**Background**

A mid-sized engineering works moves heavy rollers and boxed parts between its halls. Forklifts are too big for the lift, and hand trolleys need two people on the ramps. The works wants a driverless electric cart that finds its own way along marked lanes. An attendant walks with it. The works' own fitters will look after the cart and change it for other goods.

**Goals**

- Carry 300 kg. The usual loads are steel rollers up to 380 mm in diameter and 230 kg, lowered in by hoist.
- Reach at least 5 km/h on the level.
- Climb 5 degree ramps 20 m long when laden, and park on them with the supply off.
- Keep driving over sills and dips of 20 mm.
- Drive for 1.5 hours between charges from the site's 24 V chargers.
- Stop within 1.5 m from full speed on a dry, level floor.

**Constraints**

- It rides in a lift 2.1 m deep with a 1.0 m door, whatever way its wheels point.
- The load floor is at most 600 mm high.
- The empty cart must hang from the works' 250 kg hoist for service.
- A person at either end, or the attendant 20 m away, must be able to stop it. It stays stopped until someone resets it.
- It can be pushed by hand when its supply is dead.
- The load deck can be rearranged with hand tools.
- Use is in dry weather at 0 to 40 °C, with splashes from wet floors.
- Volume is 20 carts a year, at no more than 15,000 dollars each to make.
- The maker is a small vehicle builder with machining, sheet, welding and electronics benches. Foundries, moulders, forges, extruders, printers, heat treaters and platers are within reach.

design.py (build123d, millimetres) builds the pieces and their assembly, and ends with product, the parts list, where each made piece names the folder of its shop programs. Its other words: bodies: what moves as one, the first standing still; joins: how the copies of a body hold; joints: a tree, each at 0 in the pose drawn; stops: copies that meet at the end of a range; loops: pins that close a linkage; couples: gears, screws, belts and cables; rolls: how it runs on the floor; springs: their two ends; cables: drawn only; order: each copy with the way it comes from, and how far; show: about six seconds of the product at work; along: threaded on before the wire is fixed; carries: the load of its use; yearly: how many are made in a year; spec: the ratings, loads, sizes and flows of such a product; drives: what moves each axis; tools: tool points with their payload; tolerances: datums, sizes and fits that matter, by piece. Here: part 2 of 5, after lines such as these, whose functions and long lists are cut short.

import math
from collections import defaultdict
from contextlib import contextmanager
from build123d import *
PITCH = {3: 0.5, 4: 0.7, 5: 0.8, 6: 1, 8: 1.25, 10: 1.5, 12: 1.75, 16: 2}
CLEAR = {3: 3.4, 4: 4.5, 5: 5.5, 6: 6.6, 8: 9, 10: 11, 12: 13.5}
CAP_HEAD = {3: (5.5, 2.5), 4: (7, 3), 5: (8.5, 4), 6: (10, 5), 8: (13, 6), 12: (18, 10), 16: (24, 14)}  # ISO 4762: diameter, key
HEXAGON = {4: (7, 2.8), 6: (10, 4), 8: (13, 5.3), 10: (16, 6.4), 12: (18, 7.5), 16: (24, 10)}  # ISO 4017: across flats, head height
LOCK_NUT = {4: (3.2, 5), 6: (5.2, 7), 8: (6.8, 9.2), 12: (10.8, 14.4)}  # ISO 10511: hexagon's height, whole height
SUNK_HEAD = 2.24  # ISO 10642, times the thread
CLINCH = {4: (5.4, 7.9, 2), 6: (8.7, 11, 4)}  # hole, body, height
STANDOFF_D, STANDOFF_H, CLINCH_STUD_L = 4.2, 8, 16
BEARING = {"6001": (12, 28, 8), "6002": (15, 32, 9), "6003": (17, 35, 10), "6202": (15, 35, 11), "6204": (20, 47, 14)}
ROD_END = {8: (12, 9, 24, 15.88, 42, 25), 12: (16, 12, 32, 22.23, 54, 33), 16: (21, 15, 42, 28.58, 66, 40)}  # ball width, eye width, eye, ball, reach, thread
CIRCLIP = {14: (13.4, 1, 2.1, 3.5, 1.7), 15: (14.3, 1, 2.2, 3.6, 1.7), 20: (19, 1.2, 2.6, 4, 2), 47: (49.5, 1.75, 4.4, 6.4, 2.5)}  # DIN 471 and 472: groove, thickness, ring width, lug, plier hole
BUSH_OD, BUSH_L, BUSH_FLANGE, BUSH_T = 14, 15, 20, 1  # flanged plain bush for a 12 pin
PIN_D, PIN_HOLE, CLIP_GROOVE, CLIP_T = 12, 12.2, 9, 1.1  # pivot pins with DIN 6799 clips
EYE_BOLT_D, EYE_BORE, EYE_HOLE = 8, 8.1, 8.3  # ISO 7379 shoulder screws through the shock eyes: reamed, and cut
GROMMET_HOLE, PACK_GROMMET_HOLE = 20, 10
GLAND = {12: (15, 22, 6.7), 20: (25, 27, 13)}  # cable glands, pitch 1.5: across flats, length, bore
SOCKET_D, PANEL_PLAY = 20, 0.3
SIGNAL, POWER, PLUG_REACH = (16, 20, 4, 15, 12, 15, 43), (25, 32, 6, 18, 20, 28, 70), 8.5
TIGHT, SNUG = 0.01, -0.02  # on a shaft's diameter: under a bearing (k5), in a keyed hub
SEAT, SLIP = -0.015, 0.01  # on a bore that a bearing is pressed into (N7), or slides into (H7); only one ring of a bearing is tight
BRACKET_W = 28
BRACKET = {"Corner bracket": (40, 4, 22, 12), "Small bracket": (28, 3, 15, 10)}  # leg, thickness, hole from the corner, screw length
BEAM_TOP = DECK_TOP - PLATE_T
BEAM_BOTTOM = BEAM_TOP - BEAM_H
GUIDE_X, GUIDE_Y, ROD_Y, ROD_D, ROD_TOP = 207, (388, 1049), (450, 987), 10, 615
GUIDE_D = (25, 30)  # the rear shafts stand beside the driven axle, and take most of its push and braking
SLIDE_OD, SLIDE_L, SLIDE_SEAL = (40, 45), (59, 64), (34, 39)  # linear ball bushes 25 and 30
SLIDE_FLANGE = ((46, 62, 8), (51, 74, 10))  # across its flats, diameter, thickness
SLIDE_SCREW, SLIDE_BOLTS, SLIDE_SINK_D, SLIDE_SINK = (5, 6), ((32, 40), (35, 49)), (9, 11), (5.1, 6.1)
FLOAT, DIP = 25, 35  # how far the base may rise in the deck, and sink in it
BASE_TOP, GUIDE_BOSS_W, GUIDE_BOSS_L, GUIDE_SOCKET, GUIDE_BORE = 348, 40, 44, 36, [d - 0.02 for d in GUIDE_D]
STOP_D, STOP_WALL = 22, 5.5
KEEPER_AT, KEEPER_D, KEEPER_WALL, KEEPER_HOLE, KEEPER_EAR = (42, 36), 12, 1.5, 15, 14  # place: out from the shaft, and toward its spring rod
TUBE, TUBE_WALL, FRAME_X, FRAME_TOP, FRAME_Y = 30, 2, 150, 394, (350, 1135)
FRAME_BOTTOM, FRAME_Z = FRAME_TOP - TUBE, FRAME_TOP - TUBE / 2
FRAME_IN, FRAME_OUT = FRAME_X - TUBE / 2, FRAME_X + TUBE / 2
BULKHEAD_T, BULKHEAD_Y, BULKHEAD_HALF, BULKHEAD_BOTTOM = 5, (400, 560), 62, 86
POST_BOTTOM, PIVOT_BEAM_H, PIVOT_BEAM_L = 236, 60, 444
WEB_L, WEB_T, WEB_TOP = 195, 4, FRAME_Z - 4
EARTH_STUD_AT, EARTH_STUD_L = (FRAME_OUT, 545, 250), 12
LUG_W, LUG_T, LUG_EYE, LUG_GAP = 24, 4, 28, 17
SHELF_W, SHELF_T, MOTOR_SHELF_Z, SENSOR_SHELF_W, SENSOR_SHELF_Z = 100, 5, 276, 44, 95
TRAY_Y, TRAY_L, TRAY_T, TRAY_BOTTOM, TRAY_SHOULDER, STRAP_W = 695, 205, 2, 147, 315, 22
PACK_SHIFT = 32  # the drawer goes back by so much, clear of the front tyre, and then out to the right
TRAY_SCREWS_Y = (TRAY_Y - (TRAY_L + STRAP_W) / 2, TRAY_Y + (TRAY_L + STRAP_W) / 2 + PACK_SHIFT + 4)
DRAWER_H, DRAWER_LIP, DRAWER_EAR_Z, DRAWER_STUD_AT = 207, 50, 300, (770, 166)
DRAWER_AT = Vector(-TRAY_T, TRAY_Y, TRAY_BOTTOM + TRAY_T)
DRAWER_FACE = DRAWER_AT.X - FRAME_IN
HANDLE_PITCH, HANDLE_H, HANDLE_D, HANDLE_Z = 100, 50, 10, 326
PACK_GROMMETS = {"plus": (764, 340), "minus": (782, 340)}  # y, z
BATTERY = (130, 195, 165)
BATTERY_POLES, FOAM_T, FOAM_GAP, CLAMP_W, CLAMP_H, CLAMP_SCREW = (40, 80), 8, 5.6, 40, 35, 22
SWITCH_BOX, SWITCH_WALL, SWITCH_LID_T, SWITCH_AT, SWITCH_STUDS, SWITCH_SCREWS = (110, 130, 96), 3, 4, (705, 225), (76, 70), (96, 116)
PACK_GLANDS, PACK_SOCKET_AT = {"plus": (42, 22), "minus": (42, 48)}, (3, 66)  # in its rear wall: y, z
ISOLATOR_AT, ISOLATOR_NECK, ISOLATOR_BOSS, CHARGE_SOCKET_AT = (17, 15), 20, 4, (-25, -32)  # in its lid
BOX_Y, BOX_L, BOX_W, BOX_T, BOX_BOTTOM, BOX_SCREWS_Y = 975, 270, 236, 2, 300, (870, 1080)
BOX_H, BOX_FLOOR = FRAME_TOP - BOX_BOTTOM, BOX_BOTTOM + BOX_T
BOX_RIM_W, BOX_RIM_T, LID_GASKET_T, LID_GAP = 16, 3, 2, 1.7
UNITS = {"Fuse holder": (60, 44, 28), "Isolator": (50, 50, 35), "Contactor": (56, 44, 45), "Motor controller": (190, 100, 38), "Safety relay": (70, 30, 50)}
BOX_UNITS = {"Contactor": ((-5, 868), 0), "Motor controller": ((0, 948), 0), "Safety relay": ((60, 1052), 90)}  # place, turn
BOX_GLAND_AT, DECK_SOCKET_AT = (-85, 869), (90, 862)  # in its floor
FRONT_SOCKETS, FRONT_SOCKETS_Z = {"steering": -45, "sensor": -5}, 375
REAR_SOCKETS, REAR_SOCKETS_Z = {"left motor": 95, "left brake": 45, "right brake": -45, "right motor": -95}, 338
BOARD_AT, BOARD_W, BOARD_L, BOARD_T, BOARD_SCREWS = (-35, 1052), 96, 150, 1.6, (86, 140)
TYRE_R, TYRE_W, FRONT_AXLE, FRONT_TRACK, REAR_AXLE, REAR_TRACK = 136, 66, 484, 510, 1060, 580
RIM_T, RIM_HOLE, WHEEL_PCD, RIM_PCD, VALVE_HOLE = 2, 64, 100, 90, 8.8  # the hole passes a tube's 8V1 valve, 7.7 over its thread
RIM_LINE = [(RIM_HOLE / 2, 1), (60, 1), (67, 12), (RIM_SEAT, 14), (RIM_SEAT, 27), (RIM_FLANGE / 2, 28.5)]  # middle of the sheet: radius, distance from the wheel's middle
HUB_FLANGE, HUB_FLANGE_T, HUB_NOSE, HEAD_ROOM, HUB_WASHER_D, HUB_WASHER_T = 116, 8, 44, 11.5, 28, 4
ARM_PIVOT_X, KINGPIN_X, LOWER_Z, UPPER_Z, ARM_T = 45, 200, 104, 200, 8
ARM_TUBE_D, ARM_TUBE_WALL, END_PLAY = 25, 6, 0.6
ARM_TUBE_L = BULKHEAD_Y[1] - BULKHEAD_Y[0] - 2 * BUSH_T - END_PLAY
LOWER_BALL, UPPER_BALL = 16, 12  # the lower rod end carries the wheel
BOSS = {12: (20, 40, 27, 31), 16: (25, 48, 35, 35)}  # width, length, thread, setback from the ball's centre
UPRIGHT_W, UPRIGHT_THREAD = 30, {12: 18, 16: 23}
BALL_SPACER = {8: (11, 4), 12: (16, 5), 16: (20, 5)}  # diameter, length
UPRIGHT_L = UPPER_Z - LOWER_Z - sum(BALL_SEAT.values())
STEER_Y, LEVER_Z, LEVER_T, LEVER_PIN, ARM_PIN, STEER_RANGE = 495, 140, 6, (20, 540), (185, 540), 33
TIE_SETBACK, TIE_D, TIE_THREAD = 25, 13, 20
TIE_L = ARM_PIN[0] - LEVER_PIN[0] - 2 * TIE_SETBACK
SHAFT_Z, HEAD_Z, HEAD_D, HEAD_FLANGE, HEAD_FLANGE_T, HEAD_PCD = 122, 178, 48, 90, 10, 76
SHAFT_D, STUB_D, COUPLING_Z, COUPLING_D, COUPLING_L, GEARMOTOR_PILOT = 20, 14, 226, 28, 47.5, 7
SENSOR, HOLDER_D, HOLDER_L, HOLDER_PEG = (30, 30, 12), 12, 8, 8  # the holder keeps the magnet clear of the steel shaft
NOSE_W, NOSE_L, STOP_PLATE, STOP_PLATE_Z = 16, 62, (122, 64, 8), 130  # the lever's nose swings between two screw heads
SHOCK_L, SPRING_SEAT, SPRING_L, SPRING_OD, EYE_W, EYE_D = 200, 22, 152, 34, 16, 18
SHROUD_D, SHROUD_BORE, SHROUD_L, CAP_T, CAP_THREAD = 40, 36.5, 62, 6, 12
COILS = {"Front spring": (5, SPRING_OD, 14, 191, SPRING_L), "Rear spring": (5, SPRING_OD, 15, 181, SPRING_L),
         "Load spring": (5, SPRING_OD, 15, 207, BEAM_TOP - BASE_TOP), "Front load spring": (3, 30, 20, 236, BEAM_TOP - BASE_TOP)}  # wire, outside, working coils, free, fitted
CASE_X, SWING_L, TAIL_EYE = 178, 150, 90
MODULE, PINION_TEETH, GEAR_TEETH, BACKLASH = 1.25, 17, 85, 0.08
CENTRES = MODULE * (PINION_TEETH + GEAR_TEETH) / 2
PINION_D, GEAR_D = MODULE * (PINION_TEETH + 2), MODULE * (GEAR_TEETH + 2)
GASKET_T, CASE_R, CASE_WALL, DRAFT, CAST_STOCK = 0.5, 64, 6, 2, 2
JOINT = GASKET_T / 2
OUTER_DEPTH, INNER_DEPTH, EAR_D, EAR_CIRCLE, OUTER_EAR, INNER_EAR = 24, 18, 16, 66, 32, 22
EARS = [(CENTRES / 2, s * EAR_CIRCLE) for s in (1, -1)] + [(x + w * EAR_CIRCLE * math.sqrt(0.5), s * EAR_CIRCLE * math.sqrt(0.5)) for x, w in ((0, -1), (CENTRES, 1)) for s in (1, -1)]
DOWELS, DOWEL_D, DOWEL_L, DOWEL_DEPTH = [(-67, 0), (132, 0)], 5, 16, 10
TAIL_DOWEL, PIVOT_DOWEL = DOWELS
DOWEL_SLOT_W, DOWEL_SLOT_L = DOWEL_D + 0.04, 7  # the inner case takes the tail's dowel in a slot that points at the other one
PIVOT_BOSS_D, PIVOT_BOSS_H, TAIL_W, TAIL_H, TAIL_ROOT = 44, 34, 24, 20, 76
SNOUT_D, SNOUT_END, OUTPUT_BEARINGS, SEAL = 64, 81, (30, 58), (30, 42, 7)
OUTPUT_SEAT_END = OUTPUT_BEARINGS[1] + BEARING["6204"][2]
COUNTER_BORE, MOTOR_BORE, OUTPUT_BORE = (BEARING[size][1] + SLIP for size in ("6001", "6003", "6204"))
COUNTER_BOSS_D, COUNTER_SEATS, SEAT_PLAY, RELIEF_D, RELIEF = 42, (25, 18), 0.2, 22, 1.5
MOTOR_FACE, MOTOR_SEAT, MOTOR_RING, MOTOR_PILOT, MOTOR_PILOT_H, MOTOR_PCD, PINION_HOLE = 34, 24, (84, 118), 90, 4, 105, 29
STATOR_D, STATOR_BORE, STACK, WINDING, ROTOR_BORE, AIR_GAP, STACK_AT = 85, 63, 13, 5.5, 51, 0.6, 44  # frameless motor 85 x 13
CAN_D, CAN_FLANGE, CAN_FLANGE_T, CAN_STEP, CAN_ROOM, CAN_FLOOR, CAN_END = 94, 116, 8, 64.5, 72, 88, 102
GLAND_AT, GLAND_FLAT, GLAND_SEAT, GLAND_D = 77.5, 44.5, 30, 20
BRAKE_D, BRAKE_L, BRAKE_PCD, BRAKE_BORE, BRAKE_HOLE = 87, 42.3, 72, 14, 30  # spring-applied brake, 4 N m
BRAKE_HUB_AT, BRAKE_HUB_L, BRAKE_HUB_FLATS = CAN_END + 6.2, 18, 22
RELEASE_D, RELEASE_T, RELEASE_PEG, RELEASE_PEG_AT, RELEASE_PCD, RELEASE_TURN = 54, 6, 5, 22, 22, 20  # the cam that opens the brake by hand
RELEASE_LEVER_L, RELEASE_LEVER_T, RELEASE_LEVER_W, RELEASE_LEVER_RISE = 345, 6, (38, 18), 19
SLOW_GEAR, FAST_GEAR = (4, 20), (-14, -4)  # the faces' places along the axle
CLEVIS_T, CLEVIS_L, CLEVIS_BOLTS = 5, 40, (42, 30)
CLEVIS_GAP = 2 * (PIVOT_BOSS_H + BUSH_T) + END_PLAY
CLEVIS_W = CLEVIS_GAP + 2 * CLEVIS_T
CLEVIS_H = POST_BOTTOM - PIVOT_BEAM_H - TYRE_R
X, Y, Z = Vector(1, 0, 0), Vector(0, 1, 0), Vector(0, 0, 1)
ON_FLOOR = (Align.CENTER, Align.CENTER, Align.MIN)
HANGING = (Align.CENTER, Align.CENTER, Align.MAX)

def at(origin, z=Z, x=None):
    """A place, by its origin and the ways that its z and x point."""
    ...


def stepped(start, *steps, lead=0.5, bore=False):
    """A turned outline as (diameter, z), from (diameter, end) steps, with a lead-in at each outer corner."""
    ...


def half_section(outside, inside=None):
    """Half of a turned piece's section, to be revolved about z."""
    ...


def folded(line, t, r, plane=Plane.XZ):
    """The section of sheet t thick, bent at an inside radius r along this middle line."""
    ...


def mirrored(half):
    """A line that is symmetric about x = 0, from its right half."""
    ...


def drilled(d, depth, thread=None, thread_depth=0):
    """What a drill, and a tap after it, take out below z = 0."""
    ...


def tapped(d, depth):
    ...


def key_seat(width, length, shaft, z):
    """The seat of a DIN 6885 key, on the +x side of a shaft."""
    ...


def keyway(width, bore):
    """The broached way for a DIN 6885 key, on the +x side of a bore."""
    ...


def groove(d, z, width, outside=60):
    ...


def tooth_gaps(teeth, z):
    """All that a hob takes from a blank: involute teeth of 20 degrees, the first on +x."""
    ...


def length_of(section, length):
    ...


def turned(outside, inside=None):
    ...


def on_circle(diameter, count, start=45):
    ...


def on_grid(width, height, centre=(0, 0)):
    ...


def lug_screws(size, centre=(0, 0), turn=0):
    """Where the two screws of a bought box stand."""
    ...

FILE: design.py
def make_frame_rib():
    depth = FRAME_BOTTOM - BASE_TOP + GUIDE_BOSS_L
    with BuildPart() as rib:  # origin in the corner of rail and web
        with BuildSketch():
            Polygon((0, 0), (0, -depth), (6, -depth), (TUBE - 3, -6), (TUBE - 3, 0), align=None)
        extrude(amount=WEB_T / 2, both=True)
    return rib.part


def make_lug():
    with BuildPart() as lug:  # origin in the eye, the foot toward -y
        with BuildSketch():
            Circle(LUG_W / 2)
            Rectangle(LUG_W, LUG_EYE, align=(Align.CENTER, Align.MAX))
            Circle(EYE_HOLE / 2, mode=Mode.SUBTRACT)
        extrude(amount=LUG_T)
    return lug.part


def make_clevis():
    cheek, nose = (CLEVIS_W - CLEVIS_T) / 2, CLEVIS_L / 2
    with BuildPart() as clevis:  # origin on the pivot
        extrude(folded(mirrored([(cheek, CLEVIS_H - CLEVIS_T / 2), (cheek, -nose)]), CLEVIS_T, CLEVIS_T), nose, both=True)
        fillet(clevis.edges().filter_by(Axis.X).group_by(Axis.Z)[0], 12)
        with Locations(at((0, 0, 0), X)):
            Hole(PIN_HOLE / 2)
    return clevis.part


def make_clevis_plate():
    with BuildPart() as plate:
        with BuildSketch():
            RectangleRounded(CLEVIS_GAP, PIVOT_BEAM_H, 2)
            with Locations(*on_grid(*CLEVIS_BOLTS)):
                Circle(CLEAR[6] / 2, mode=Mode.SUBTRACT)
        extrude(amount=CLEVIS_T)
    return plate.part


def make_clevis_back():
    with BuildPart() as plate:
        add(make_clevis_plate())
        with Locations(*[(x, y, CLEVIS_T) for x, y in on_grid(*CLEVIS_BOLTS)]):
            CounterSinkHole(CLEAR[6] / 2, SUNK_HEAD * 6 / 2, counter_sink_angle=90)  # the gear case swings close behind
    return plate.part


GUIDE_FOOT = BASE_TOP - GUIDE_SOCKET
GUIDE_L, GUIDE_THREAD, ROD_L, ROD_STUD = ROD_TOP - GUIDE_FOOT, 22, ROD_TOP - BASE_TOP, 18
GUIDE_SHAFT = [stepped(0, (d, GUIDE_L), lead=1) for d in GUIDE_D]
SPRING_ROD = [*stepped(-ROD_STUD, (8, 0), (ROD_D, ROD_L))[:-2], (ROD_D, ROD_L - 4), (ROD_D - 5, ROD_L)]  # its tip leads the deck in
STOP_L = BEAM_TOP - FLOAT - BASE_TOP


def make_guide_shaft(end):
    with BuildPart() as shaft:
        revolve(half_section(GUIDE_SHAFT[end]), Axis.Z)
        with Locations(at((0, 0, 0), -Z)):
            add(tapped(12, GUIDE_THREAD), mode=Mode.SUBTRACT)
    return shaft.part


def make_spring_rod():
    return turned(SPRING_ROD)


def make_stop_sleeve():
    return ring(STOP_D - 2 * STOP_WALL, STOP_D, STOP_L)  # it ends the float, and keeps a load spring straight


KEEPER_L = BEAM_BOTTOM + DIP - BASE_TOP


def make_keeper_sleeve():
    return ring(KEEPER_D - 2 * KEEPER_WALL, KEEPER_D, KEEPER_L)


def make_spring(name):
    wire, outside, _, _, fitted = COILS[name]
    with BuildPart() as spring:
        Cylinder(outside / 2, fitted, align=ON_FLOOR)
        Hole(outside / 2 - wire)
    return spring.part


TRAY_H = FRAME_BOTTOM - TRAY_BOTTOM
CLAMP_Z = DRAWER_AT.Z + TRAY_T + BATTERY[2] + FOAM_GAP
TRAY_ENDS = (TRAY_SCREWS_Y[0] - STRAP_W / 2, TRAY_SCREWS_Y[1] + STRAP_W / 2)


def make_battery_tray():
    mid, bend, shoulder = TRAY_T / 2, FRAME_IN - 2 * TRAY_T, TRAY_SHOULDER - TRAY_BOTTOM
    front, rear = (y - TRAY_Y for y in TRAY_ENDS)
    with BuildPart() as tray:  # a shelf for the drawer: a wall on the left, two straps on the right
        extrude(folded(mirrored([(FRAME_IN - mid, mid), (FRAME_IN - mid, TRAY_H - mid), (FRAME_OUT, TRAY_H - mid)]), TRAY_T, TRAY_T, Plane.XZ.offset(-rear)), rear - front)
        for end, wall in ((front, -TRAY_L / 2), (rear, TRAY_L / 2)):
            with BuildSketch():
                Polygon((20 - bend, end), (FRAME_OUT, end), (FRAME_OUT, wall), (bend - 20, wall), align=None)
            extrude(amount=shoulder, dir=Z, mode=Mode.SUBTRACT)
        with Locations((2 - bend, front + STRAP_W)):
            Box(2 * TUBE, rear - front - 2 * STRAP_W, TRAY_H, align=(Align.MAX, Align.MIN, Align.MIN), mode=Mode.SUBTRACT)
        with BuildSketch(Plane.YZ.offset(bend)):  # ways for the drawer's stud and the clamp's screw
            for (y, z), width in ((DRAWER_STUD_AT, CLEAR[6]), ((TRAY_Y, CLAMP_Z + CLAMP_SCREW), 13)):
                with Locations((y - TRAY_Y + PACK_SHIFT / 2, z - TRAY_BOTTOM)):
                    SlotCenterToCenter(PACK_SHIFT, width)
        extrude(amount=2 * TRAY_T, mode=Mode.SUBTRACT)
        for y in TRAY_SCREWS_Y:
            with Locations(*[(s * FRAME_X, y - TRAY_Y) for s in (1, -1)]):
                Hole(CLEAR[6] / 2)
            with Locations(at((-FRAME_IN, y - TRAY_Y, DRAWER_EAR_Z - TRAY_BOTTOM), X)):
                Cylinder(CLINCH[6][0] / 2, 3 * TRAY_T, mode=Mode.SUBTRACT)
    return tray.part


SWITCH_PLACE = at((DRAWER_FACE, *SWITCH_AT), -X, -Y)
SWITCH_STUD_SPOTS = [(SWITCH_AT[0] + y, SWITCH_AT[1] + z) for y, z in on_grid(*SWITCH_STUDS)]
HANDLE_SCREWS = [(TRAY_Y + s * HANDLE_PITCH / 2, HANDLE_Z) for s in (1, -1)]


def make_battery_drawer():
    mid, corner = TRAY_T / 2, 2 * TRAY_T + 1.5  # corner: bend and relief
    wall = lambda s, spots: [at((s * (FRAME_IN - mid), y - TRAY_Y, z - DRAWER_AT.Z), X) for y, z in spots]
    with BuildPart() as drawer:
        extrude(folded(mirrored([(FRAME_IN - mid, mid), (FRAME_IN - mid, DRAWER_H)]), TRAY_T, TRAY_T), TRAY_L / 2 - corner, both=True)
        extrude(folded(mirrored([(TRAY_L / 2 - mid, mid), (TRAY_L / 2 - mid, DRAWER_LIP)]), TRAY_T, TRAY_T, Plane.YZ), FRAME_IN - corner, both=True)
        with Locations(*wall(-1, [(sum(TRAY_ENDS) / 2, DRAWER_EAR_Z)])):
            Box(TRAY_ENDS[1] - TRAY_ENDS[0], 40, TRAY_T)  # ears, which are screwed to the tray's straps
        clamp = [(TRAY_Y, CLAMP_Z + CLAMP_SCREW)]
        for d, spots in ((CLEAR[6], wall(1, clamp) + wall(-1, clamp + [(y, DRAWER_EAR_Z) for y in TRAY_SCREWS_Y])), (6, wall(1, [DRAWER_STUD_AT])), (4, wall(-1, SWITCH_STUD_SPOTS)),
                         (CLEAR[5], wall(-1, HANDLE_SCREWS)), (PACK_GROMMET_HOLE, wall(-1, PACK_GROMMETS.values()))):
            with Locations(*spots):
                Cylinder(d / 2, 2 * TRAY_T, mode=Mode.SUBTRACT)
    return drawer.part


def make_battery_clamp():
    mid, half = TRAY_T / 2, FRAME_IN - TRAY_T
    with BuildPart() as clamp:
        extrude(folded(mirrored([(half - mid, mid), (half - mid, CLAMP_H)]), TRAY_T, TRAY_T), CLAMP_W / 2, both=True)
        with Locations(at((0, 0, CLAMP_SCREW), X)):
            Hole(CLEAR[6] / 2)
    return clamp.part


def make_battery_pad():
    with BuildPart() as pad:
        Box(BATTERY[1] - 15, CLAMP_W, FOAM_T, align=ON_FLOOR)
    return pad.part


BOX_GLAND = at((*BOX_GLAND_AT, BOX_BOTTOM), -Z)
BOX_SOCKETS = {"deck": at((*DECK_SOCKET_AT, BOX_BOTTOM), -Z), **{name: at((x, BOX_Y - BOX_L / 2, FRONT_SOCKETS_Z), -Y) for name, x in FRONT_SOCKETS.items()},
               **{name: at((x, BOX_Y + BOX_L / 2, REAR_SOCKETS_Z), Y) for name, x in REAR_SOCKETS.items()}}
UNIT_SCREWS = [spot for name, (centre, turn) in BOX_UNITS.items() for spot in lug_screws(UNITS[name], centre, turn)]
STANDOFFS = on_grid(*BOARD_SCREWS[::-1], BOARD_AT)
LID_SIZE = (BOX_W + 2 * BOX_RIM_W, BOX_L + 2 * BOX_RIM_W)
LID_PITCH = (BOX_W + BOX_RIM_W + 1, BOX_L + BOX_RIM_W + 1)
LID_SCREWS = on_grid(*LID_PITCH) + on_grid(LID_PITCH[0] / 3, LID_PITCH[1]) + on_grid(LID_PITCH[0], LID_PITCH[1] / 3)


def connector(name):
    return POWER if "motor" in name.lower() or "battery" in name.lower() else SIGNAL


def make_control_box():
    mid = BOX_T / 2
    with BuildPart() as box:  # its ends and its rim are welded on with unbroken seams
        extrude(folded(mirrored([(BOX_W / 2 - mid, mid), (BOX_W / 2 - mid, BOX_H)]), BOX_T, BOX_T), BOX_L / 2 - BOX_T, both=True)
        for d, spots in ((CLINCH[4][0], UNIT_SCREWS), (STANDOFF_D, STANDOFFS), (GLAND_D + PANEL_PLAY, [BOX_GLAND_AT]), (SIGNAL[0] + PANEL_PLAY, [DECK_SOCKET_AT])):
            with Locations(*[(x, y - BOX_Y) for x, y in spots]):
                Hole(d / 2)
    return box.part


def box_end(sockets, z):
    with BuildPart() as plate:  # y is the height above the box's underside
        with BuildSketch() as outline:
            Rectangle(BOX_W, BOX_H, align=(Align.CENTER, Align.MIN))
            fillet(outline.vertices().group_by(Axis.Y)[0], 2 * BOX_T)
            for name, x in sockets.items():
                with Locations((x, z - BOX_BOTTOM)):
                    Circle((connector(name)[0] + PANEL_PLAY) / 2, mode=Mode.SUBTRACT)
        extrude(amount=BOX_T)
    return plate.part


def make_box_front():
    return box_end(FRONT_SOCKETS, FRONT_SOCKETS_Z)


def make_box_back():
    return box_end(REAR_SOCKETS, REAR_SOCKETS_Z)


def lid_outline(hole, window):
    with BuildSketch() as outline:
        RectangleRounded(*LID_SIZE, 6)
        if window:
            RectangleRounded(BOX_W - 2 * BOX_T, BOX_L - 2 * BOX_T, 1, mode=Mode.SUBTRACT)
        with Locations(*LID_SCREWS):
            Circle(hole / 2, mode=Mode.SUBTRACT)
    return outline.sketch


def make_box_rim():
    with BuildPart() as rim:  # its ears lie on the frame's rails
        with BuildSketch():
            add(lid_outline(CLINCH[4][0], True))
            with Locations(*[(s * (FRAME_X - 4), y - BOX_Y) for s in (1, -1) for y in BOX_SCREWS_Y]):
                RectangleRounded(TUBE + 2, TUBE, 3)
            with Locations(*[(s * FRAME_X, y - BOX_Y) for s in (1, -1) for y in BOX_SCREWS_Y]):
                Circle(CLEAR[6] / 2, mode=Mode.SUBTRACT)
        extrude(amount=BOX_RIM_T)
    return rim.part


def make_lid_gasket():
    return length_of(lid_outline(CLEAR[4], True), LID_GASKET_T)


def make_control_lid():
    return length_of(lid_outline(CLEAR[4], False), BOX_T)


def make_vehicle_board():
    with BuildPart() as board:
        Box(BOARD_W, BOARD_L, BOARD_T, align=ON_FLOOR)
        with Locations(*on_grid(*BOARD_SCREWS)):
            Hole(3.2 / 2)
    return board.part


# ================================================================ wheels
VALVE_AT = Rot(0, 0, 22.5) * at(((RIM_LINE[1][0] + RIM_LINE[2][0]) / 2, 0, (RIM_LINE[1][1] + RIM_LINE[2][1]) / 2), (RIM_LINE[1][1] - RIM_LINE[2][1], 0, RIM_LINE[2][0] - RIM_LINE[1][0]), Y)
WHEEL_BOLTS, RIM_BOLTS = on_circle(WHEEL_PCD, 4, 0), on_circle(RIM_PCD, 4)  # the rim's own screws hold the air when the wheel is off
HUB_PILOT, FLANGE_BACK = RIM_HOLE - 0.4, -RIM_T - HUB_FLANGE_T
FRONT_HUB_ENDS = (-26, 18)  # from the wheel's middle
FRONT_SEATS = (FRONT_HUB_ENDS[0] + BEARING["6202"][2], FRONT_HUB_ENDS[1] - BEARING["6202"][2])
FRONT_HUB = (stepped(FRONT_HUB_ENDS[0], (46, FLANGE_BACK), (HUB_FLANGE, -RIM_T), (HUB_PILOT, 10), (HUB_NOSE, FRONT_HUB_ENDS[1]), lead=1),
             stepped(FRONT_HUB_ENDS[0], (35 + SEAT, FRONT_SEATS[0]), (30, FRONT_SEATS[1] - SEAT_PLAY), (35 + SEAT, FRONT_HUB_ENDS[1]), bore=True))
HUB_SPACER = stepped(FRONT_SEATS[0], (20, FRONT_SEATS[1]), lead=0.3), stepped(FRONT_SEATS[0], (15.2, FRONT_SEATS[1]), lead=0.3, bore=True)
REAR_WHEEL_AT = REAR_TRACK / 2 - CASE_X

REAR_HUB_ENDS = (OUTPUT_SEAT_END - REAR_WHEEL_AT, 14)
REAR_HUB = (stepped(REAR_HUB_ENDS[0], (SEAL[0], SNOUT_END + 3 - REAR_WHEEL_AT), (42, FLANGE_BACK), (HUB_FLANGE, -RIM_T), (HUB_PILOT, 10), (HUB_NOSE, REAR_HUB_ENDS[1]), lead=1),
            stepped(REAR_HUB_ENDS[0], (20, REAR_HUB_ENDS[1]), bore=True))


def make_rim_half():
    with BuildPart() as rim:
        revolve(folded(RIM_LINE, RIM_T, RIM_T), Axis.Z)
        with Locations(*WHEEL_BOLTS):
            Hole(CLEAR[8] / 2)
        with Locations(*RIM_BOLTS):
            Hole(CLEAR[6] / 2)
        with Locations(VALVE_AT):
            Cylinder(VALVE_HOLE / 2, 3 * RIM_T, mode=Mode.SUBTRACT)
    return rim.part


def wheel_hub(outline):
    with BuildPart() as hub:
        revolve(half_section(*outline), Axis.Z)
        with Locations(*WHEEL_BOLTS):
            Hole(8 / 2)  # M8
        with Locations(*RIM_BOLTS):
            Hole(HEAD_ROOM / 2)
    return hub.part


def make_front_hub():
    return wheel_hub(FRONT_HUB)


def make_rear_hub():
    with BuildPart() as hub:
        add(wheel_hub(REAR_HUB))
        extrude(keyway(6, 20), 50, both=True, mode=Mode.SUBTRACT)
    return hub.part


def make_hub_washer():
    with BuildPart() as washer:
        Cylinder(HUB_WASHER_D / 2, HUB_WASHER_T, align=ON_FLOOR)
        Hole(8.4 / 2)
    return washer.part


def make_hub_spacer():
    return turned(*HUB_SPACER)


# ================================================================ front suspension and steering
ARM_L = KINGPIN_X - ARM_PIVOT_X
ARM_SEAT = BUSH_L + 1


def wishbone(ball, front_edge, window):
    """A wishbone's plate: x out from the pivot, y back from the axle."""
    width, length, _, setback = BOSS[ball]
    fork = [(ARM_L - setback - length, width / 2), (ARM_L - setback - 5, width / 2), (ARM_L - setback - 5, width / 2 + 8)]
    with BuildPart() as plate:
        with BuildSketch():
            Polygon(*front_edge, *[(x, -y) for x, y in fork[::-1]], *fork, (ARM_TUBE_D / 2, 46), align=None)
            with Locations(window[:2]):
                Circle(window[2], mode=Mode.SUBTRACT)
        extrude(amount=ARM_T / 2, both=True)
    return plate.part


def make_lower_arm():
    return wishbone(LOWER_BALL, [(ARM_TUBE_D / 2, -52), (52, -72), (92, -72)], (41, -4, 17))


def make_upper_arm():
    return wishbone(UPPER_BALL, [(ARM_TUBE_D / 2, -44), (50, -22)], (42, 5, 15))


def make_arm_tube():
    with BuildPart() as tube:
        Cylinder(ARM_TUBE_D / 2, ARM_TUBE_L, align=ON_FLOOR)
        Hole(ARM_TUBE_D / 2 - ARM_TUBE_WALL)
        with Locations(at((0, 0, 0), -Z), (0, 0, ARM_TUBE_L)):
            add(drilled(BUSH_OD, ARM_SEAT), mode=Mode.SUBTRACT)
    return tube.part


def make_arm_boss(ball):
    width, length, thread, _ = BOSS[ball]
    with BuildPart() as boss:
        Box(width, width, length, align=HANGING)
        add(tapped(ball, thread), mode=Mode.SUBTRACT)
    return boss.part


ARM_PIN_GRIP, CLIP_PLAY = BULKHEAD_Y[1] - BULKHEAD_Y[0] + 2 * BULKHEAD_T, 0.4


def pin_outline(grip):
    """A pin for a grip below z = 0, which reaches 3 mm beyond each clip."""
    end = CLIP_PLAY + CLIP_T + 3
    return stepped(-grip - end, (PIN_D - 0.04, end), lead=1)


def clip_seats(grip):
    return CLIP_PLAY, -grip - CLIP_PLAY - CLIP_T


def clip_grooves(grip):
    return [(CLIP_GROOVE, z - 0.1, CLIP_T + 0.2) for z in clip_seats(grip)]


def pivot_pin(grip):
    with BuildPart() as pin:
        revolve(half_section(pin_outline(grip)), Axis.Z)
        for size in clip_grooves(grip):
            add(groove(*size), mode=Mode.SUBTRACT)
    return pin.part


def make_arm_pin():
    return pivot_pin(ARM_PIN_GRIP)


def make_swing_pin():
    return pivot_pin(CLEVIS_W)


def make_upright():
    with BuildPart() as upright:
        Box(UPRIGHT_W, UPRIGHT_W, UPRIGHT_L, align=ON_FLOOR)
        for ball, end in ((LOWER_BALL, at((0, 0, 0), -Z)), (UPPER_BALL, (0, 0, UPRIGHT_L))):
            with Locations(end):
                add(tapped(ball, UPRIGHT_THREAD[ball]), mode=Mode.SUBTRACT)
    return upright.part


STUB_END, STUB_THREAD = FRONT_HUB_ENDS[1] - 0.5, 17
STUB_AXLE = stepped(KINGPIN_X + UPRIGHT_W / 2 - FRONT_TRACK / 2, (21, FRONT_HUB_ENDS[0]), (15 + SNUG, STUB_END))


def make_stub_axle():
    with BuildPart() as stub:
        revolve(half_section(STUB_AXLE), Axis.Z)
        with Locations((0, 0, STUB_END)):
            add(tapped(8, STUB_THREAD), mode=Mode.SUBTRACT)
    return stub.part


def make_steering_arm():
    pin = (ARM_PIN[0] - KINGPIN_X, ARM_PIN[1] - FRONT_AXLE)
    with BuildPart() as arm:  # origin on the kingpin
        with BuildSketch():
            Polygon((-11, UPRIGHT_W / 2), (11, UPRIGHT_W / 2), (pin[0] + 11, pin[1]), (pin[0] - 11, pin[1]), align=None)
            with Locations(pin):
                Circle(11)
                Circle(EYE_HOLE / 2, mode=Mode.SUBTRACT)
        extrude(amount=LEVER_T / 2, both=True)
    return arm.part


def ball_spacer_outline(d):
    outside, length = BALL_SPACER[d]
    return stepped(0, (outside, length), lead=0.2), stepped(0, (d + 0.2, length), lead=0, bore=True)


def make_ball_spacer(d):
    return turned(*ball_spacer_outline(d))


TIE_ROD = stepped(0, (TIE_D, TIE_L))


def make_tie_rod():
    with BuildPart() as rod:
        revolve(half_section(TIE_ROD), Axis.Z)
        with Locations(at((0, 0, 0), -Z), (0, 0, TIE_L)):
            add(tapped(8, TIE_THREAD), mode=Mode.SUBTRACT)
    return rod.part


def make_steering_lever():
    reach = LEVER_PIN[1] - STEER_Y
    with BuildPart() as lever:
        with BuildSketch() as outline:
            Polygon(*mirrored([(14, -18), (LEVER_PIN[0] + 14, reach + 11)]), align=None)
            fillet(outline.vertices(), 10)
            with Locations((0, -NOSE_L / 2 - 2)):
                SlotCenterToCenter(NOSE_L, NOSE_W, rotation=90)
            Circle((SHAFT_D + 0.2) / 2, mode=Mode.SUBTRACT)
            with Locations((LEVER_PIN[0], reach), (-LEVER_PIN[0], reach)):
                Circle(EYE_HOLE / 2, mode=Mode.SUBTRACT)
        extrude(amount=LEVER_T)
    return lever.part


# The steering column's pieces have their z above the floor.
HEAD_SPAN = FRONT_HUB_ENDS[1] - FRONT_HUB_ENDS[0]  # its bearings have the spacer of a front hub
UPPER_BEARING_Z = HEAD_Z + HEAD_SPAN - BEARING["6202"][2]
STEERING_SHAFT = stepped(SHAFT_Z, (SHAFT_D, HEAD_Z), (15 + SNUG, COUPLING_Z), (STUB_D + SNUG, COUPLING_Z + 24))
STEERING_GROOVE = CIRCLIP[15][0], HEAD_Z + HEAD_SPAN, 1.1
STEERING_KEY = 5, 20, STUB_D, COUPLING_Z + 12
STEERING_HEAD = (stepped(HEAD_Z, (HEAD_D, MOTOR_SHELF_Z - HEAD_FLANGE_T), (HEAD_FLANGE, MOTOR_SHELF_Z)),
                 stepped(HEAD_Z, (35 + SEAT, HEAD_Z + BEARING["6202"][2]), (30, UPPER_BEARING_Z - SEAT_PLAY), (35 + SEAT, MOTOR_SHELF_Z), bore=True))
COUPLING = stepped(0, (COUPLING_D, COUPLING_L)), stepped(0, (STUB_D, COUPLING_L), lead=0.2, bore=True)
MAGNET_POCKET, HOLDER_POCKET = (6.1, 3), (HOLDER_PEG, HOLDER_PEG + 1)
MAGNET_HOLDER = stepped(-HOLDER_L, (HOLDER_D, 0), (HOLDER_PEG - 0.05, HOLDER_PEG))


def make_steering_shaft():
    with BuildPart() as shaft:
        revolve(half_section(STEERING_SHAFT), Axis.Z)
        add(groove(*STEERING_GROOVE), mode=Mode.SUBTRACT)
        add(key_seat(*STEERING_KEY), mode=Mode.SUBTRACT)
        with Locations(at((0, 0, SHAFT_Z), -Z)):
            add(drilled(*HOLDER_POCKET), mode=Mode.SUBTRACT)
    return shaft.part


def make_magnet_holder():
    with BuildPart() as holder:
        revolve(half_section(MAGNET_HOLDER), Axis.Z)
        with Locations(at((0, 0, -HOLDER_L), -Z)):
            add(drilled(*MAGNET_POCKET), mode=Mode.SUBTRACT)
    return holder.part


def make_steering_head():
    with BuildPart() as head:
        revolve(half_section(*STEERING_HEAD), Axis.Z)
        with Locations(*[(x, y, MOTOR_SHELF_Z) for x, y in on_circle(HEAD_PCD, 4)]):
            Hole(6 / 2)  # M6
    return head.part


def make_coupling():
    with BuildPart() as coupling:
        revolve(half_section(*COUPLING), Axis.Z)
        extrude(keyway(5, STUB_D), COUPLING_L, mode=Mode.SUBTRACT)
    return coupling.part


CAP_EYE = SHOCK_L - SPRING_SEAT - SPRING_L  # from the spring's seat
CAP_TOP, CAP_FLATS = CAP_EYE + 10, CAP_EYE - 15
SHOCK_CAP = stepped(-SHROUD_L, (SHROUD_D, CAP_T), (20, CAP_TOP)), [(SHROUD_BORE, -SHROUD_L), (SHROUD_BORE, 0), (0, 0), (0, CAP_TOP)]


def make_shock_cap():
    with BuildPart() as cap:
        revolve(half_section(*SHOCK_CAP), Axis.Z)
        with Locations(at((0, 0, 0), -Z)):
            add(tapped(8, CAP_THREAD), mode=Mode.SUBTRACT)
        with Locations(*[(0, s * (EYE_W / 2 + 5), CAP_FLATS) for s in (1, -1)]):
            Box(30, 10, 30, align=ON_FLOOR, mode=Mode.SUBTRACT)
        with Locations(at((0, 0, CAP_EYE), Y)):
            Hole(EYE_BORE / 2)
    return cap.part


# ================================================================ drive unit
def drafted(sketch, height, stock=0, draft=DRAFT):
    """A cast body that stands on the case's joint, and reaches below it by the machining stock."""
    with BuildPart() as body:
        with BuildSketch(Plane.XY.offset(JOINT - stock)):
            add(sketch)
            if stock:
                offset(amount=stock * math.tan(math.radians(draft)))
        extrude(amount=height - JOINT + stock, taper=draft)
    return body.part


def stadium(start, end, width):
    with BuildSketch() as outline:
        with Locations(((start + end) / 2, 0)):
            SlotCenterToCenter(abs(end - start), width)
    return outline.sketch


def disc(d, centre=(0, 0)):
    with BuildSketch() as outline:
        with Locations(centre):
            Circle(d / 2)
    return outline.sketch


def case_room(outer, stock=0):
    """What is cored out of a half of the gear case."""
    with BuildPart() as room:
        add(drafted(stadium(0, CENTRES, 2 * (CASE_R - CASE_WALL)), OUTER_DEPTH if outer else INNER_DEPTH, stock))
        fillet(room.edges().group_by(Axis.Z)[-1], 3)
        if outer:
            add(drafted(disc(SEAL[1]), SNOUT_END + stock, stock))
    return room.part


def case_casting(outer, stock=0):
    """One half of the gear case as it is cast, with this much stock on its machined faces."""
    back = (OUTER_DEPTH if outer else INNER_DEPTH) + CASE_WALL
    with BuildPart() as case:
        add(drafted(stadium(0, CENTRES, 2 * CASE_R), back, stock))
        fillet(case.edges().group_by(Axis.Z)[-1], 4)
        if outer:
            add(drafted(disc(SNOUT_D), SNOUT_END + stock, stock, 1.5))
            add(drafted(disc(COUNTER_BOSS_D, (CENTRES, 0)), back + 10, stock))
            fillet(case.faces().filter_by(Plane.XY).filter_by_position(Axis.Z, back - 0.1, back + 0.1)[0].inner_wires().edges(), 4)
            for turn, reach in ((0, CENTRES), (60, 54), (-60, 54), (120, 52), (-120, 52), (180, 50)):  # ribs
                add(drafted(stadium(20, reach, 8).rotate(Axis.Z, turn), back + 7, stock))
            add(drafted(stadium(CENTRES, SWING_L - 12, 8), back + 2, stock))
        else:
            add(drafted(disc(MOTOR_RING[1]), MOTOR_FACE + stock, stock))
            add(drafted(disc(COUNTER_BOSS_D + 4, (CENTRES, 0)), MOTOR_FACE + stock, stock))
            with BuildSketch(Plane.XZ) as recess:
                add(half_section([(MOTOR_RING[0] - 4, back), (MOTOR_RING[0], MOTOR_FACE + 4)], [(52, back), (48, MOTOR_FACE + 4)]).rotate(Axis.X, -90))
                fillet(recess.vertices().group_by(Axis.Y)[0], 3)
            revolve(axis=Axis.Z, mode=Mode.SUBTRACT)
        for ear in EARS:
            add(drafted(disc(EAR_D, ear), OUTER_EAR + stock if outer else INNER_EAR - 4, stock))
        add(drafted(disc(PIVOT_BOSS_D, (SWING_L, 0)), PIVOT_BOSS_H + stock, stock))
        add(drafted(stadium(CENTRES + CASE_R - 10, SWING_L - 6, PIVOT_BOSS_D - 8), back - 5, stock))
        add(drafted(stadium(-TAIL_EYE, 8 - CASE_R, TAIL_W), TAIL_H + CAST_STOCK, stock))
        add(case_room(outer, stock), mode=Mode.SUBTRACT)
    return case.part


def counter_seat_floor(outer):
    return COUNTER_SEATS[not outer] + BEARING["6001"][2] + SEAT_PLAY


def machined_case(outer):
    """Pivot bore, shock eye, round dowel holes and the countershaft's seat of either half."""
    with BuildPart() as case:
        add(case_casting(outer))
        with Locations((-TAIL_ROOT, 0, 0), (-TAIL_ROOT, 0, TAIL_H)):
            Box(40, 40, LUG_GAP / 2, align=(Align.MAX, Align.CENTER, Align.MIN), mode=Mode.SUBTRACT)
        with Locations((SWING_L, 0)):
            Hole(BUSH_OD / 2)
        with Locations((-TAIL_EYE, 0)):
            Hole(EYE_BORE / 2)
        with Locations(*[at((x, y, 0), -Z) for x, y in (DOWELS if outer else [PIVOT_DOWEL])]):
            add(drilled(DOWEL_D, DOWEL_DEPTH), mode=Mode.SUBTRACT)
        with Locations((CENTRES, 0)):
            Cylinder(COUNTER_BORE / 2, counter_seat_floor(outer), align=ON_FLOOR, mode=Mode.SUBTRACT)
            Cylinder(RELIEF_D / 2, counter_seat_floor(outer) + RELIEF, align=ON_FLOOR, mode=Mode.SUBTRACT)
    return case.part


CASE_GROOVE = CIRCLIP[47][0], OUTPUT_BEARINGS[0] - 1.85, 1.85
MOTOR_SCREWS, MOTOR_THREAD = on_circle(MOTOR_PCD, 4), 10


def make_outer_case():
    with BuildPart() as case:
        add(machined_case(True))
        Cylinder(OUTPUT_BORE / 2, OUTPUT_SEAT_END, align=ON_FLOOR, mode=Mode.SUBTRACT)
        Hole(SEAL[1] / 2)
        with Locations((0, 0, CASE_GROOVE[1])):
            Cylinder(CASE_GROOVE[0] / 2, CASE_GROOVE[2], align=ON_FLOOR, mode=Mode.SUBTRACT)
        with Locations(*EARS):
            Hole(CLEAR[5] / 2)
    return case.part


def make_inner_case():
    with BuildPart() as case:
        add(machined_case(False))
        with BuildSketch():
            with Locations(TAIL_DOWEL):
                SlotOverall(DOWEL_SLOT_L, DOWEL_SLOT_W)
        extrude(amount=DOWEL_DEPTH, mode=Mode.SUBTRACT)
        Hole(PINION_HOLE / 2)
        with Locations((0, 0, MOTOR_SEAT)):
            Cylinder(MOTOR_BORE / 2, 20, align=ON_FLOOR, mode=Mode.SUBTRACT)
        with Locations((0, 0, MOTOR_FACE - MOTOR_PILOT_H)):
            add(groove(60, 0, 10, MOTOR_PILOT), mode=Mode.SUBTRACT)
        with Locations(*EARS):
            Hole(5 / 2)  # M5
        with Locations(*[(x, y, MOTOR_FACE) for x, y in MOTOR_SCREWS]):
            add(tapped(5, MOTOR_THREAD), mode=Mode.SUBTRACT)
    return case.part


def make_case_gasket():
    with BuildPart() as gasket:
        with BuildSketch():
            add(stadium(0, CENTRES, 2 * CASE_R))
            with Locations(*EARS, *DOWELS):
                Circle(EAR_D / 2 - 0.5)
            with Locations((SWING_L, 0)):
                Circle(PIVOT_BOSS_D / 2 - 1)
                Circle(BUSH_OD / 2 + 1, mode=Mode.SUBTRACT)
            add(stadium(0, CENTRES, 2 * (CASE_R - CASE_WALL)), mode=Mode.SUBTRACT)
            with Locations(*EARS, *DOWELS):
                Circle(CLEAR[5] / 2, mode=Mode.SUBTRACT)
        extrude(amount=JOINT, both=True)
    return gasket.part


# Shafts and gears have their z from the case's joint: the motor's pieces inward, the others outward.
HUB_END = REAR_WHEEL_AT + REAR_HUB_ENDS[1]
OUTPUT_THREAD = HUB_END - 1, HUB_END + 23
OUTPUT_SHAFT = stepped(0.5, (20 + SNUG, OUTPUT_BEARINGS[0]), (20 + TIGHT, OUTPUT_BEARINGS[0] + BEARING["6204"][2]), (26, OUTPUT_BEARINGS[1]), (20 + TIGHT, OUTPUT_SEAT_END),
                       (20 + SNUG, OUTPUT_THREAD[0]), (12, OUTPUT_THREAD[1]))
OUTPUT_GROOVE = CIRCLIP[20][0], SLOW_GEAR[0] - 1.3, 1.3
OUTPUT_KEYS = (6, 20, 20, 17), (6, 32, 20, 104)  # width, length, shaft, place
OUTPUT_GEAR = stepped(SLOW_GEAR[0], (GEAR_D, SLOW_GEAR[1]), (31, OUTPUT_BEARINGS[0])), stepped(SLOW_GEAR[0], (20, OUTPUT_BEARINGS[0]), bore=True)
PINION_FACE = SLOW_GEAR[0] - 1, SLOW_GEAR[1] + 1
COUNTER_D = 16
COUNTERSHAFT = stepped(-COUNTER_SEATS[1] - BEARING["6001"][2], (12 + TIGHT, -COUNTER_SEATS[1]), (COUNTER_D + SNUG, PINION_FACE[0]), (PINION_D, PINION_FACE[1]),
                       (COUNTER_D, COUNTER_SEATS[0]), (12 + TIGHT, COUNTER_SEATS[0] + BEARING["6001"][2]))
COUNTER_KEY = 5, 16, COUNTER_D, -7.5
COUNTER_GEAR = (stepped(-COUNTER_SEATS[1], (23, FAST_GEAR[0]), (GEAR_D, FAST_GEAR[1]), (30, PINION_FACE[0])), stepped(-COUNTER_SEATS[1], (COUNTER_D, PINION_FACE[0]), bore=True))
MOTOR_PINION = -FAST_GEAR[1] - 1, MOTOR_SEAT
MOTOR_SHAFT = stepped(MOTOR_PINION[0], (PINION_D, MOTOR_SEAT), (17 + TIGHT, MOTOR_FACE), (17 + SNUG, CAN_FLOOR), (15 + TIGHT, CAN_FLOOR + 10), (BRAKE_BORE + SNUG, BRAKE_HUB_AT + BRAKE_HUB_L + 4))
MOTOR_KEYS = (5, 20, 17, 51), (5, 16, BRAKE_BORE, BRAKE_HUB_AT + BRAKE_HUB_L / 2)
BRAKE_GROOVES = [(CIRCLIP[BRAKE_BORE][0], z, 1.1) for z in (BRAKE_HUB_AT - 1.1, BRAKE_HUB_AT + BRAKE_HUB_L)]  # a circlip on each side of the brake's hub
ROTOR_AT = STACK_AT - 2
ROTOR_CARRIER = (stepped(MOTOR_FACE, (26, MOTOR_FACE + 2), (32, ROTOR_AT - 3), (ROTOR_BORE + 5, ROTOR_AT), (ROTOR_BORE - 0.04, ROTOR_AT + STACK + 4), (32, CAN_FLOOR - 2), (26, CAN_FLOOR)),
                 stepped(MOTOR_FACE, (17, CAN_FLOOR), lead=0.3, bore=True))
MOTOR_HOUSING = (stepped(MOTOR_FACE - MOTOR_PILOT_H + 0.5, (MOTOR_PILOT - 0.1, MOTOR_FACE), (CAN_FLANGE, MOTOR_FACE + CAN_FLANGE_T), (CAN_D, CAN_END)),
                 stepped(MOTOR_FACE - MOTOR_PILOT_H + 0.5, (STATOR_D + 0.05, STACK_AT + STACK), (STATOR_D - 2.4, CAN_STEP), (CAN_ROOM, CAN_FLOOR), (32 + SLIP, CAN_FLOOR + BEARING["6002"][2] + SEAT_PLAY), (26, CAN_END), lead=0.3, bore=True))
MOTOR_GLAND = at((-GLAND_FLAT, 0, GLAND_AT), -X)
BRAKE_SCREWS, BRAKE_THREAD = on_circle(BRAKE_PCD, 3, 60), 9
GEAR_HOLES, GEAR_HOLE_D = on_circle(66, 6, 30), 20


def make_output_shaft():
    with BuildPart() as shaft:
        revolve(half_section(OUTPUT_SHAFT), Axis.Z)
        add(groove(*OUTPUT_GROOVE), mode=Mode.SUBTRACT)
        for key in OUTPUT_KEYS:
            add(key_seat(*key), mode=Mode.SUBTRACT)
    return shaft.part


def gear(outline, faces, key):
    with BuildPart() as wheel:
        revolve(half_section(*outline), Axis.Z)
        with Locations(*GEAR_HOLES):
            Hole(GEAR_HOLE_D / 2)
        extrude(keyway(key, outline[1][1][0]), 40, both=True, mode=Mode.SUBTRACT)
        extrude(tooth_gaps(GEAR_TEETH, faces[0]), faces[1] - faces[0], dir=Z, mode=Mode.SUBTRACT)
    return wheel.part


def make_output_gear():
    return gear(OUTPUT_GEAR, SLOW_GEAR, 6)


def make_counter_gear():
    return gear(COUNTER_GEAR, FAST_GEAR, 5)


def pinion_shaft(outline, faces, keys, grooves=()):
    with BuildPart() as shaft:
        revolve(half_section(outline), Axis.Z)
        for size in grooves:
            add(groove(*size), mode=Mode.SUBTRACT)
        for key in keys:
            add(key_seat(*key), mode=Mode.SUBTRACT)
        extrude(tooth_gaps(PINION_TEETH, faces[0]), faces[1] - faces[0], dir=Z, mode=Mode.SUBTRACT)
    return shaft.part


def make_countershaft():
    return pinion_shaft(COUNTERSHAFT, PINION_FACE, [COUNTER_KEY])


def make_motor_shaft():
    return pinion_shaft(MOTOR_SHAFT, MOTOR_PINION, MOTOR_KEYS, BRAKE_GROOVES)


def make_rotor_carrier():
    with BuildPart() as carrier:
        revolve(half_section(*ROTOR_CARRIER), Axis.Z)
        extrude(keyway(5, 17), CAN_FLOOR, mode=Mode.SUBTRACT)
    return carrier.part


def make_motor_housing():
    with BuildPart() as housing:
        revolve(half_section(*MOTOR_HOUSING), Axis.Z)
        with Locations(*MOTOR_SCREWS):
            Hole(CLEAR[5] / 2)
        with Locations(*[(x, y, CAN_END) for x, y in BRAKE_SCREWS]):
            add(tapped(4, BRAKE_THREAD), mode=Mode.SUBTRACT)
        with Locations(MOTOR_GLAND):
            Cylinder(GLAND_SEAT / 2, 5, align=ON_FLOOR, mode=Mode.SUBTRACT)
            Cylinder(GLAND_D / 2, 12, align=HANGING, mode=Mode.SUBTRACT)
    return housing.part


def make_release_lever():
    root, tip = (width / 2 for width in RELEASE_LEVER_W)
    with BuildPart() as lever:  # lifted from behind the cart, it frees its wheel
        with BuildSketch():
            Circle(root)
            Polygon((0, -root), (RELEASE_LEVER_L, -tip), (RELEASE_LEVER_L, tip), (0, root), align=None)
            with Locations((RELEASE_LEVER_L, 0)):
                Circle(tip + 6)  # the grip
            with Locations(*on_circle(RELEASE_PCD, 2, -RELEASE_LEVER_RISE)):
                Circle(CLEAR[5] / 2, mode=Mode.SUBTRACT)
        extrude(amount=RELEASE_LEVER_T / 2, both=True)
    return lever.part


# ================================================================ bought parts
def make_cap_screw(d, length):
    with BuildPart() as screw:
        revolve(half_section(stepped(-length, (d, 0), lead=0.1 * d)[:2] + [(d, 0), (CAP_HEAD[d][0], 0), (CAP_HEAD[d][0], 0.9 * d), (0.9 * CAP_HEAD[d][0], d)]), Axis.Z)
        with BuildSketch(Plane.XY.offset(d)):
            RegularPolygon(CAP_HEAD[d][1] / 2, 6, major_radius=False)
        extrude(amount=-0.55 * d, mode=Mode.SUBTRACT)
    return screw.part


def make_sunk_screw(d, length):
    with BuildPart() as screw:
        revolve(half_section([(0.8 * d, -length), (d, 0.1 * d - length), (d, (1 - SUNK_HEAD) * d / 2), (SUNK_HEAD * d, 0)]), Axis.Z)
        with BuildSketch():
            RegularPolygon(0.31 * d, 6, major_radius=False)
        extrude(amount=-0.4 * d, mode=Mode.SUBTRACT)
    return screw.part


def hexagon(d):
    with BuildSketch() as outline:
        RegularPolygon(HEXAGON[d][0] / 2, 6, major_radius=False)
    return outline.sketch


def make_hex_screw(d, length):
    with BuildPart() as screw:
        extrude(hexagon(d), HEXAGON[d][1])
        Cylinder(d / 2, length, align=HANGING)
    return screw.part


def make_lock_nut(d):
    with BuildPart() as nut:
        extrude(hexagon(d), LOCK_NUT[d][0])
        Cylinder(0.47 * HEXAGON[d][0], LOCK_NUT[d][1], align=ON_FLOOR)
        Hole(d / 2)
    return nut.part


def make_thin_nut(d):
    with BuildPart() as nut:
        extrude(hexagon(d), d / 2)
        Hole(d / 2)
    return nut.part


def ring(bore, outside, thickness, z=0):
    return turned([(outside, z), (outside, z + thickness)], [(bore, z), (bore, z + thickness)])


def make_shoulder_screw(length):
    with BuildPart() as screw:  # origin at the shoulder's end
        revolve(half_section([(6, -11), (6, 0), (EYE_BOLT_D, 0), (EYE_BOLT_D, length), (13, length), (13, length + 5.5)]), Axis.Z)
        with BuildSketch(Plane.XY.offset(length + 5.5)):
            RegularPolygon(2, 6, major_radius=False)
        extrude(amount=-3.3, mode=Mode.SUBTRACT)
    return screw.part


def make_slot_nut(d):
    with BuildPart() as nut:  # the groove runs along x; z = 0 bears on its lips
        with BuildSketch(Plane.YZ):
            Polygon(*mirrored([(6.2, -4.2), (8, -2.4), (8, 0), (3.9, 0), (3.9, 1.6)]), align=None)
        extrude(amount=3.9, both=True)
        Hole(d / 2)
    return nut.part


def make_clinch_nut(d):
    hole, body, height = CLINCH[d]
    return turned([(hole, -0.9), (hole, 0), (body, 0), (body, height)], [(d, -0.9), (d, height)])


def make_bracket(name):
    leg, t, hole, _ = BRACKET[name]
    with BuildPart() as bracket:  # its legs lie along x and z
        with BuildSketch(Plane.XZ):
            with BuildLine():
                Polyline((t + 1, leg), (0, leg), (0, 0), (leg, 0), (leg, t + 1))
                SagittaArc((leg, t + 1), (t + 1, leg), 0.1 * leg)
            make_face()
        extrude(amount=BRACKET_W / 2, both=True)
        with Locations((t, 0, t)):
            Box(leg, BRACKET_W - 6, leg, align=(Align.MIN, Align.CENTER, Align.MIN), mode=Mode.SUBTRACT)
        with Locations((hole, 0, 0), at((0, 0, hole), X)):
            Cylinder(CLEAR[6] / 2, 3 * t, mode=Mode.SUBTRACT)
    return bracket.part


def make_bearing_inner(size):
    bore, outside, width = BEARING[size]
    return turned(stepped(0, (bore + 0.32 * (outside - bore), width), lead=0), stepped(0, (bore, width), bore=True))


def make_bearing_outer(size):
    bore, outside, width = BEARING[size]
    race, rim = bore + 0.32 * (outside - bore) + 0.1, outside - 0.24 * (outside - bore)
    return turned(stepped(0, (outside, width)), [(rim, 0), (rim, 0.4), (race, 0.4), (race, width - 0.4), (rim, width - 0.4), (rim, width)])


def make_bush():
    return turned([(BUSH_OD, BUSH_T - BUSH_L), (BUSH_OD, 0), (BUSH_FLANGE, 0), (BUSH_FLANGE, BUSH_T)], [(PIN_D, BUSH_T - BUSH_L), (PIN_D, BUSH_T)])


def make_pin_clip():
    with BuildPart() as clip:
        add(ring(CLIP_GROOVE, 18.5, CLIP_T))
        with BuildSketch():
            Polygon((0, -3.8), (10, -5), (10, 5), (0, 3.8), align=None)
        extrude(amount=CLIP_T, mode=Mode.SUBTRACT)
    return clip.part


def make_circlip(size):
    seat, thickness, width, lug, hole = CIRCLIP[size]
    r, gap = seat / 2, 0.2 * size
    lugs_at = r + lug if seat < size else r - lug  # out from a shaft, in from a bore
    band = disc(seat + 1.6 * width, (0, 0.2 * width)) if seat < size else disc(seat) - disc(seat - 1.6 * width, (0, -0.2 * width))  # thinner toward the lugs
    with BuildPart() as clip:
        with BuildSketch():
            with Locations((0, -min(r, lugs_at) / 2)):
                Rectangle(gap + 4 * hole, size, align=(Align.CENTER, Align.MAX))
            add(band)
            Circle(max(r, lugs_at), mode=Mode.INTERSECT)
            Circle(min(r, lugs_at), mode=Mode.SUBTRACT)
            Rectangle(gap, size, align=(Align.CENTER, Align.MAX), mode=Mode.SUBTRACT)
            with Locations(*[(s * (gap / 2 + hole), -math.sqrt(((r + lugs_at) / 2) ** 2 - (gap / 2 + hole) ** 2)) for s in (1, -1)]):
                Circle(hole / 2, mode=Mode.SUBTRACT)
        extrude(amount=thickness)
    return clip.part

def make_key(width, length):
    with BuildPart() as key:
        with BuildSketch():
            SlotOverall(length, width)
        extrude(amount=width)
    return key.part


def make_rod_end_eye(d):
    _, width, eye, ball, reach, thread = ROD_END[d]
    with BuildPart() as body:  # the bore runs along y, the stud along -z
        Cylinder(eye / 2, width, rotation=(90, 0, 0))
        fillet(body.edges().filter_by(GeomType.CIRCLE), 0.15 * width)
        revolve(half_section([(d, -reach), (d, thread - reach), (1.12 * d, -eye / 2 - PITCH[d] / 2), (0.9 * width, -(ball + eye) / 4)]), Axis.Z)
        Sphere(ball / 2 + 0.03, mode=Mode.SUBTRACT)
    return body.part


def make_rod_end_ball(d):
    with BuildPart() as ball:
        width, size = ROD_END[d][0], ROD_END[d][3]
        Sphere(size / 2)
        Box(size, width, size, mode=Mode.INTERSECT)
        with Locations(Location((0, 0, 0), (90, 0, 0))):
            Cylinder(d / 2, width, mode=Mode.SUBTRACT)
    return ball.part


def make_slide_bush(end):
    (flats, flange, t), body, seal, bore = SLIDE_FLANGE[end], SLIDE_OD[end], SLIDE_SEAL[end], GUIDE_D[end] + 0.04
    tip = SLIDE_L[end] - t
    with BuildPart() as bush:  # the flange's seat lies on z = 0
        revolve(half_section([(flange, -t), (flange, 0), (body, 0), (body, tip - 0.8), (body - 1.6, tip)],
                             [(seal, -t), (seal, 1.2 - t), (bore, 1.2 - t), (bore, tip - 1.2), (seal, tip - 1.2), (seal, tip)]), Axis.Z)
        Box(flats, flange + 2, 2 * SLIDE_L[end], mode=Mode.INTERSECT)
        with Locations(*[at((x, y, -t), -Z) for x, y in on_grid(*SLIDE_BOLTS[end])]):
            CounterBoreHole(CLEAR[SLIDE_SCREW[end]] / 2, SLIDE_SINK_D[end] / 2, SLIDE_SINK[end], t)
    return bush.part


def make_grommet(hole, wall):
    return turned([(hole - 1, -wall - 3), (hole + 2, -wall), (hole, -wall), (hole, 0), (hole + 5, 0), (hole + 4, 2)], [(0.75 * hole, -wall - 3), (0.75 * hole, 2)])


def make_gland(d):
    flats, length, bore = GLAND[d]
    neck, dome = 0.8 * flats, 1.115 * flats
    with BuildPart() as gland:
        revolve(half_section([(d, -8), (d, 0), (neck, 0), (neck, 5.5), (dome, 5.5), (dome, length - 6), (neck, length)]), Axis.Z)
        with BuildSketch():
            RegularPolygon(flats / 2, 6, major_radius=False)
        extrude(amount=3.5)
        Hole(bore / 2)
    return gland.part


def make_socket(size):
    panel, flange, face, tail, mate, _, _ = size
    return turned([(panel, -tail), (panel, 0), (flange, 0), (flange, face)], [(0, -tail), (0, face - PLUG_REACH - 0.5), (mate, face - PLUG_REACH - 0.5), (mate, face)])


def make_plug(size):
    *_, mate, grip, length = size
    end = length - PLUG_REACH
    return turned([(mate, -PLUG_REACH), (mate, 0), (grip, 0), (grip, 0.3 * end), (0.9 * grip, 0.3 * end), (0.9 * grip, 0.7 * end), (0.65 * grip, end)])  # origin on its socket's face


def make_stud(d, length):
    return turned([(d, 0), (d, length - 0.12 * d), (0.8 * d, length)])


def make_earth_stud():
    return turned([(7.5, 0), (7.5, 1), (6, 1), (6, EARTH_STUD_L - 0.6), (4.8, EARTH_STUD_L)])


def make_handle():
    half, bend = HANDLE_PITCH / 2, 1.5 * HANDLE_D
    with BuildPart() as handle:
        with BuildLine(Plane.XZ):
            FilletPolyline((-half, 0), (-half, HANDLE_H), (half, HANDLE_H), (half, 0), radius=bend)
        with BuildSketch():
            with Locations((-half, 0)):
                Circle(HANDLE_D / 2)
        sweep()
        with Locations((half, 0), (-half, 0)):
            Cylinder(5 / 2, 12, align=ON_FLOOR, mode=Mode.SUBTRACT)  # M5
    return handle.part


PACK_GLAND_PLACES = {name: at((-SWITCH_BOX[0] / 2, y, z), -X) for name, (y, z) in PACK_GLANDS.items()}
PACK_SOCKET = at((-SWITCH_BOX[0] / 2, *PACK_SOCKET_AT), -X)
ISOLATOR_SCREWS = lug_screws(UNITS["Isolator"], ISOLATOR_AT, 90)


def switch_walls():
    width, height, _ = SWITCH_BOX
    with BuildSketch() as walls:
        RectangleRounded(width, height, 6)
        Rectangle(width - 2 * SWITCH_WALL, height - 2 * SWITCH_WALL, mode=Mode.SUBTRACT)
        with Locations(*on_grid(*SWITCH_SCREWS)):
            RectangleRounded(10, 10, 2)
    return walls.sketch


def make_switch_gasket():
    with BuildPart() as gasket:
        extrude(switch_walls(), LID_GASKET_T)
        with Locations(*on_grid(*SWITCH_SCREWS)):
            Hole(CLEAR[4] / 2)
    return gasket.part


def make_switch_box():
    width, height, depth = SWITCH_BOX
    with BuildPart() as box:
        with BuildSketch():
            RectangleRounded(width, height, 6)
        extrude(amount=SWITCH_WALL)
        extrude(switch_walls(), depth)
        with Locations(*[(x, y, depth) for x, y in on_grid(*SWITCH_SCREWS)]):
            Hole(4 / 2, 10)  # M4
        with Locations(*on_grid(*SWITCH_STUDS)):
            Hole(CLEAR[4] / 2)
        for d, spots in ((12, PACK_GLAND_PLACES.values()), (POWER[0], [PACK_SOCKET])):
            with Locations(*spots):
                Cylinder((d + PANEL_PLAY) / 2, 2 * SWITCH_WALL + 1, mode=Mode.SUBTRACT)
    return box.part
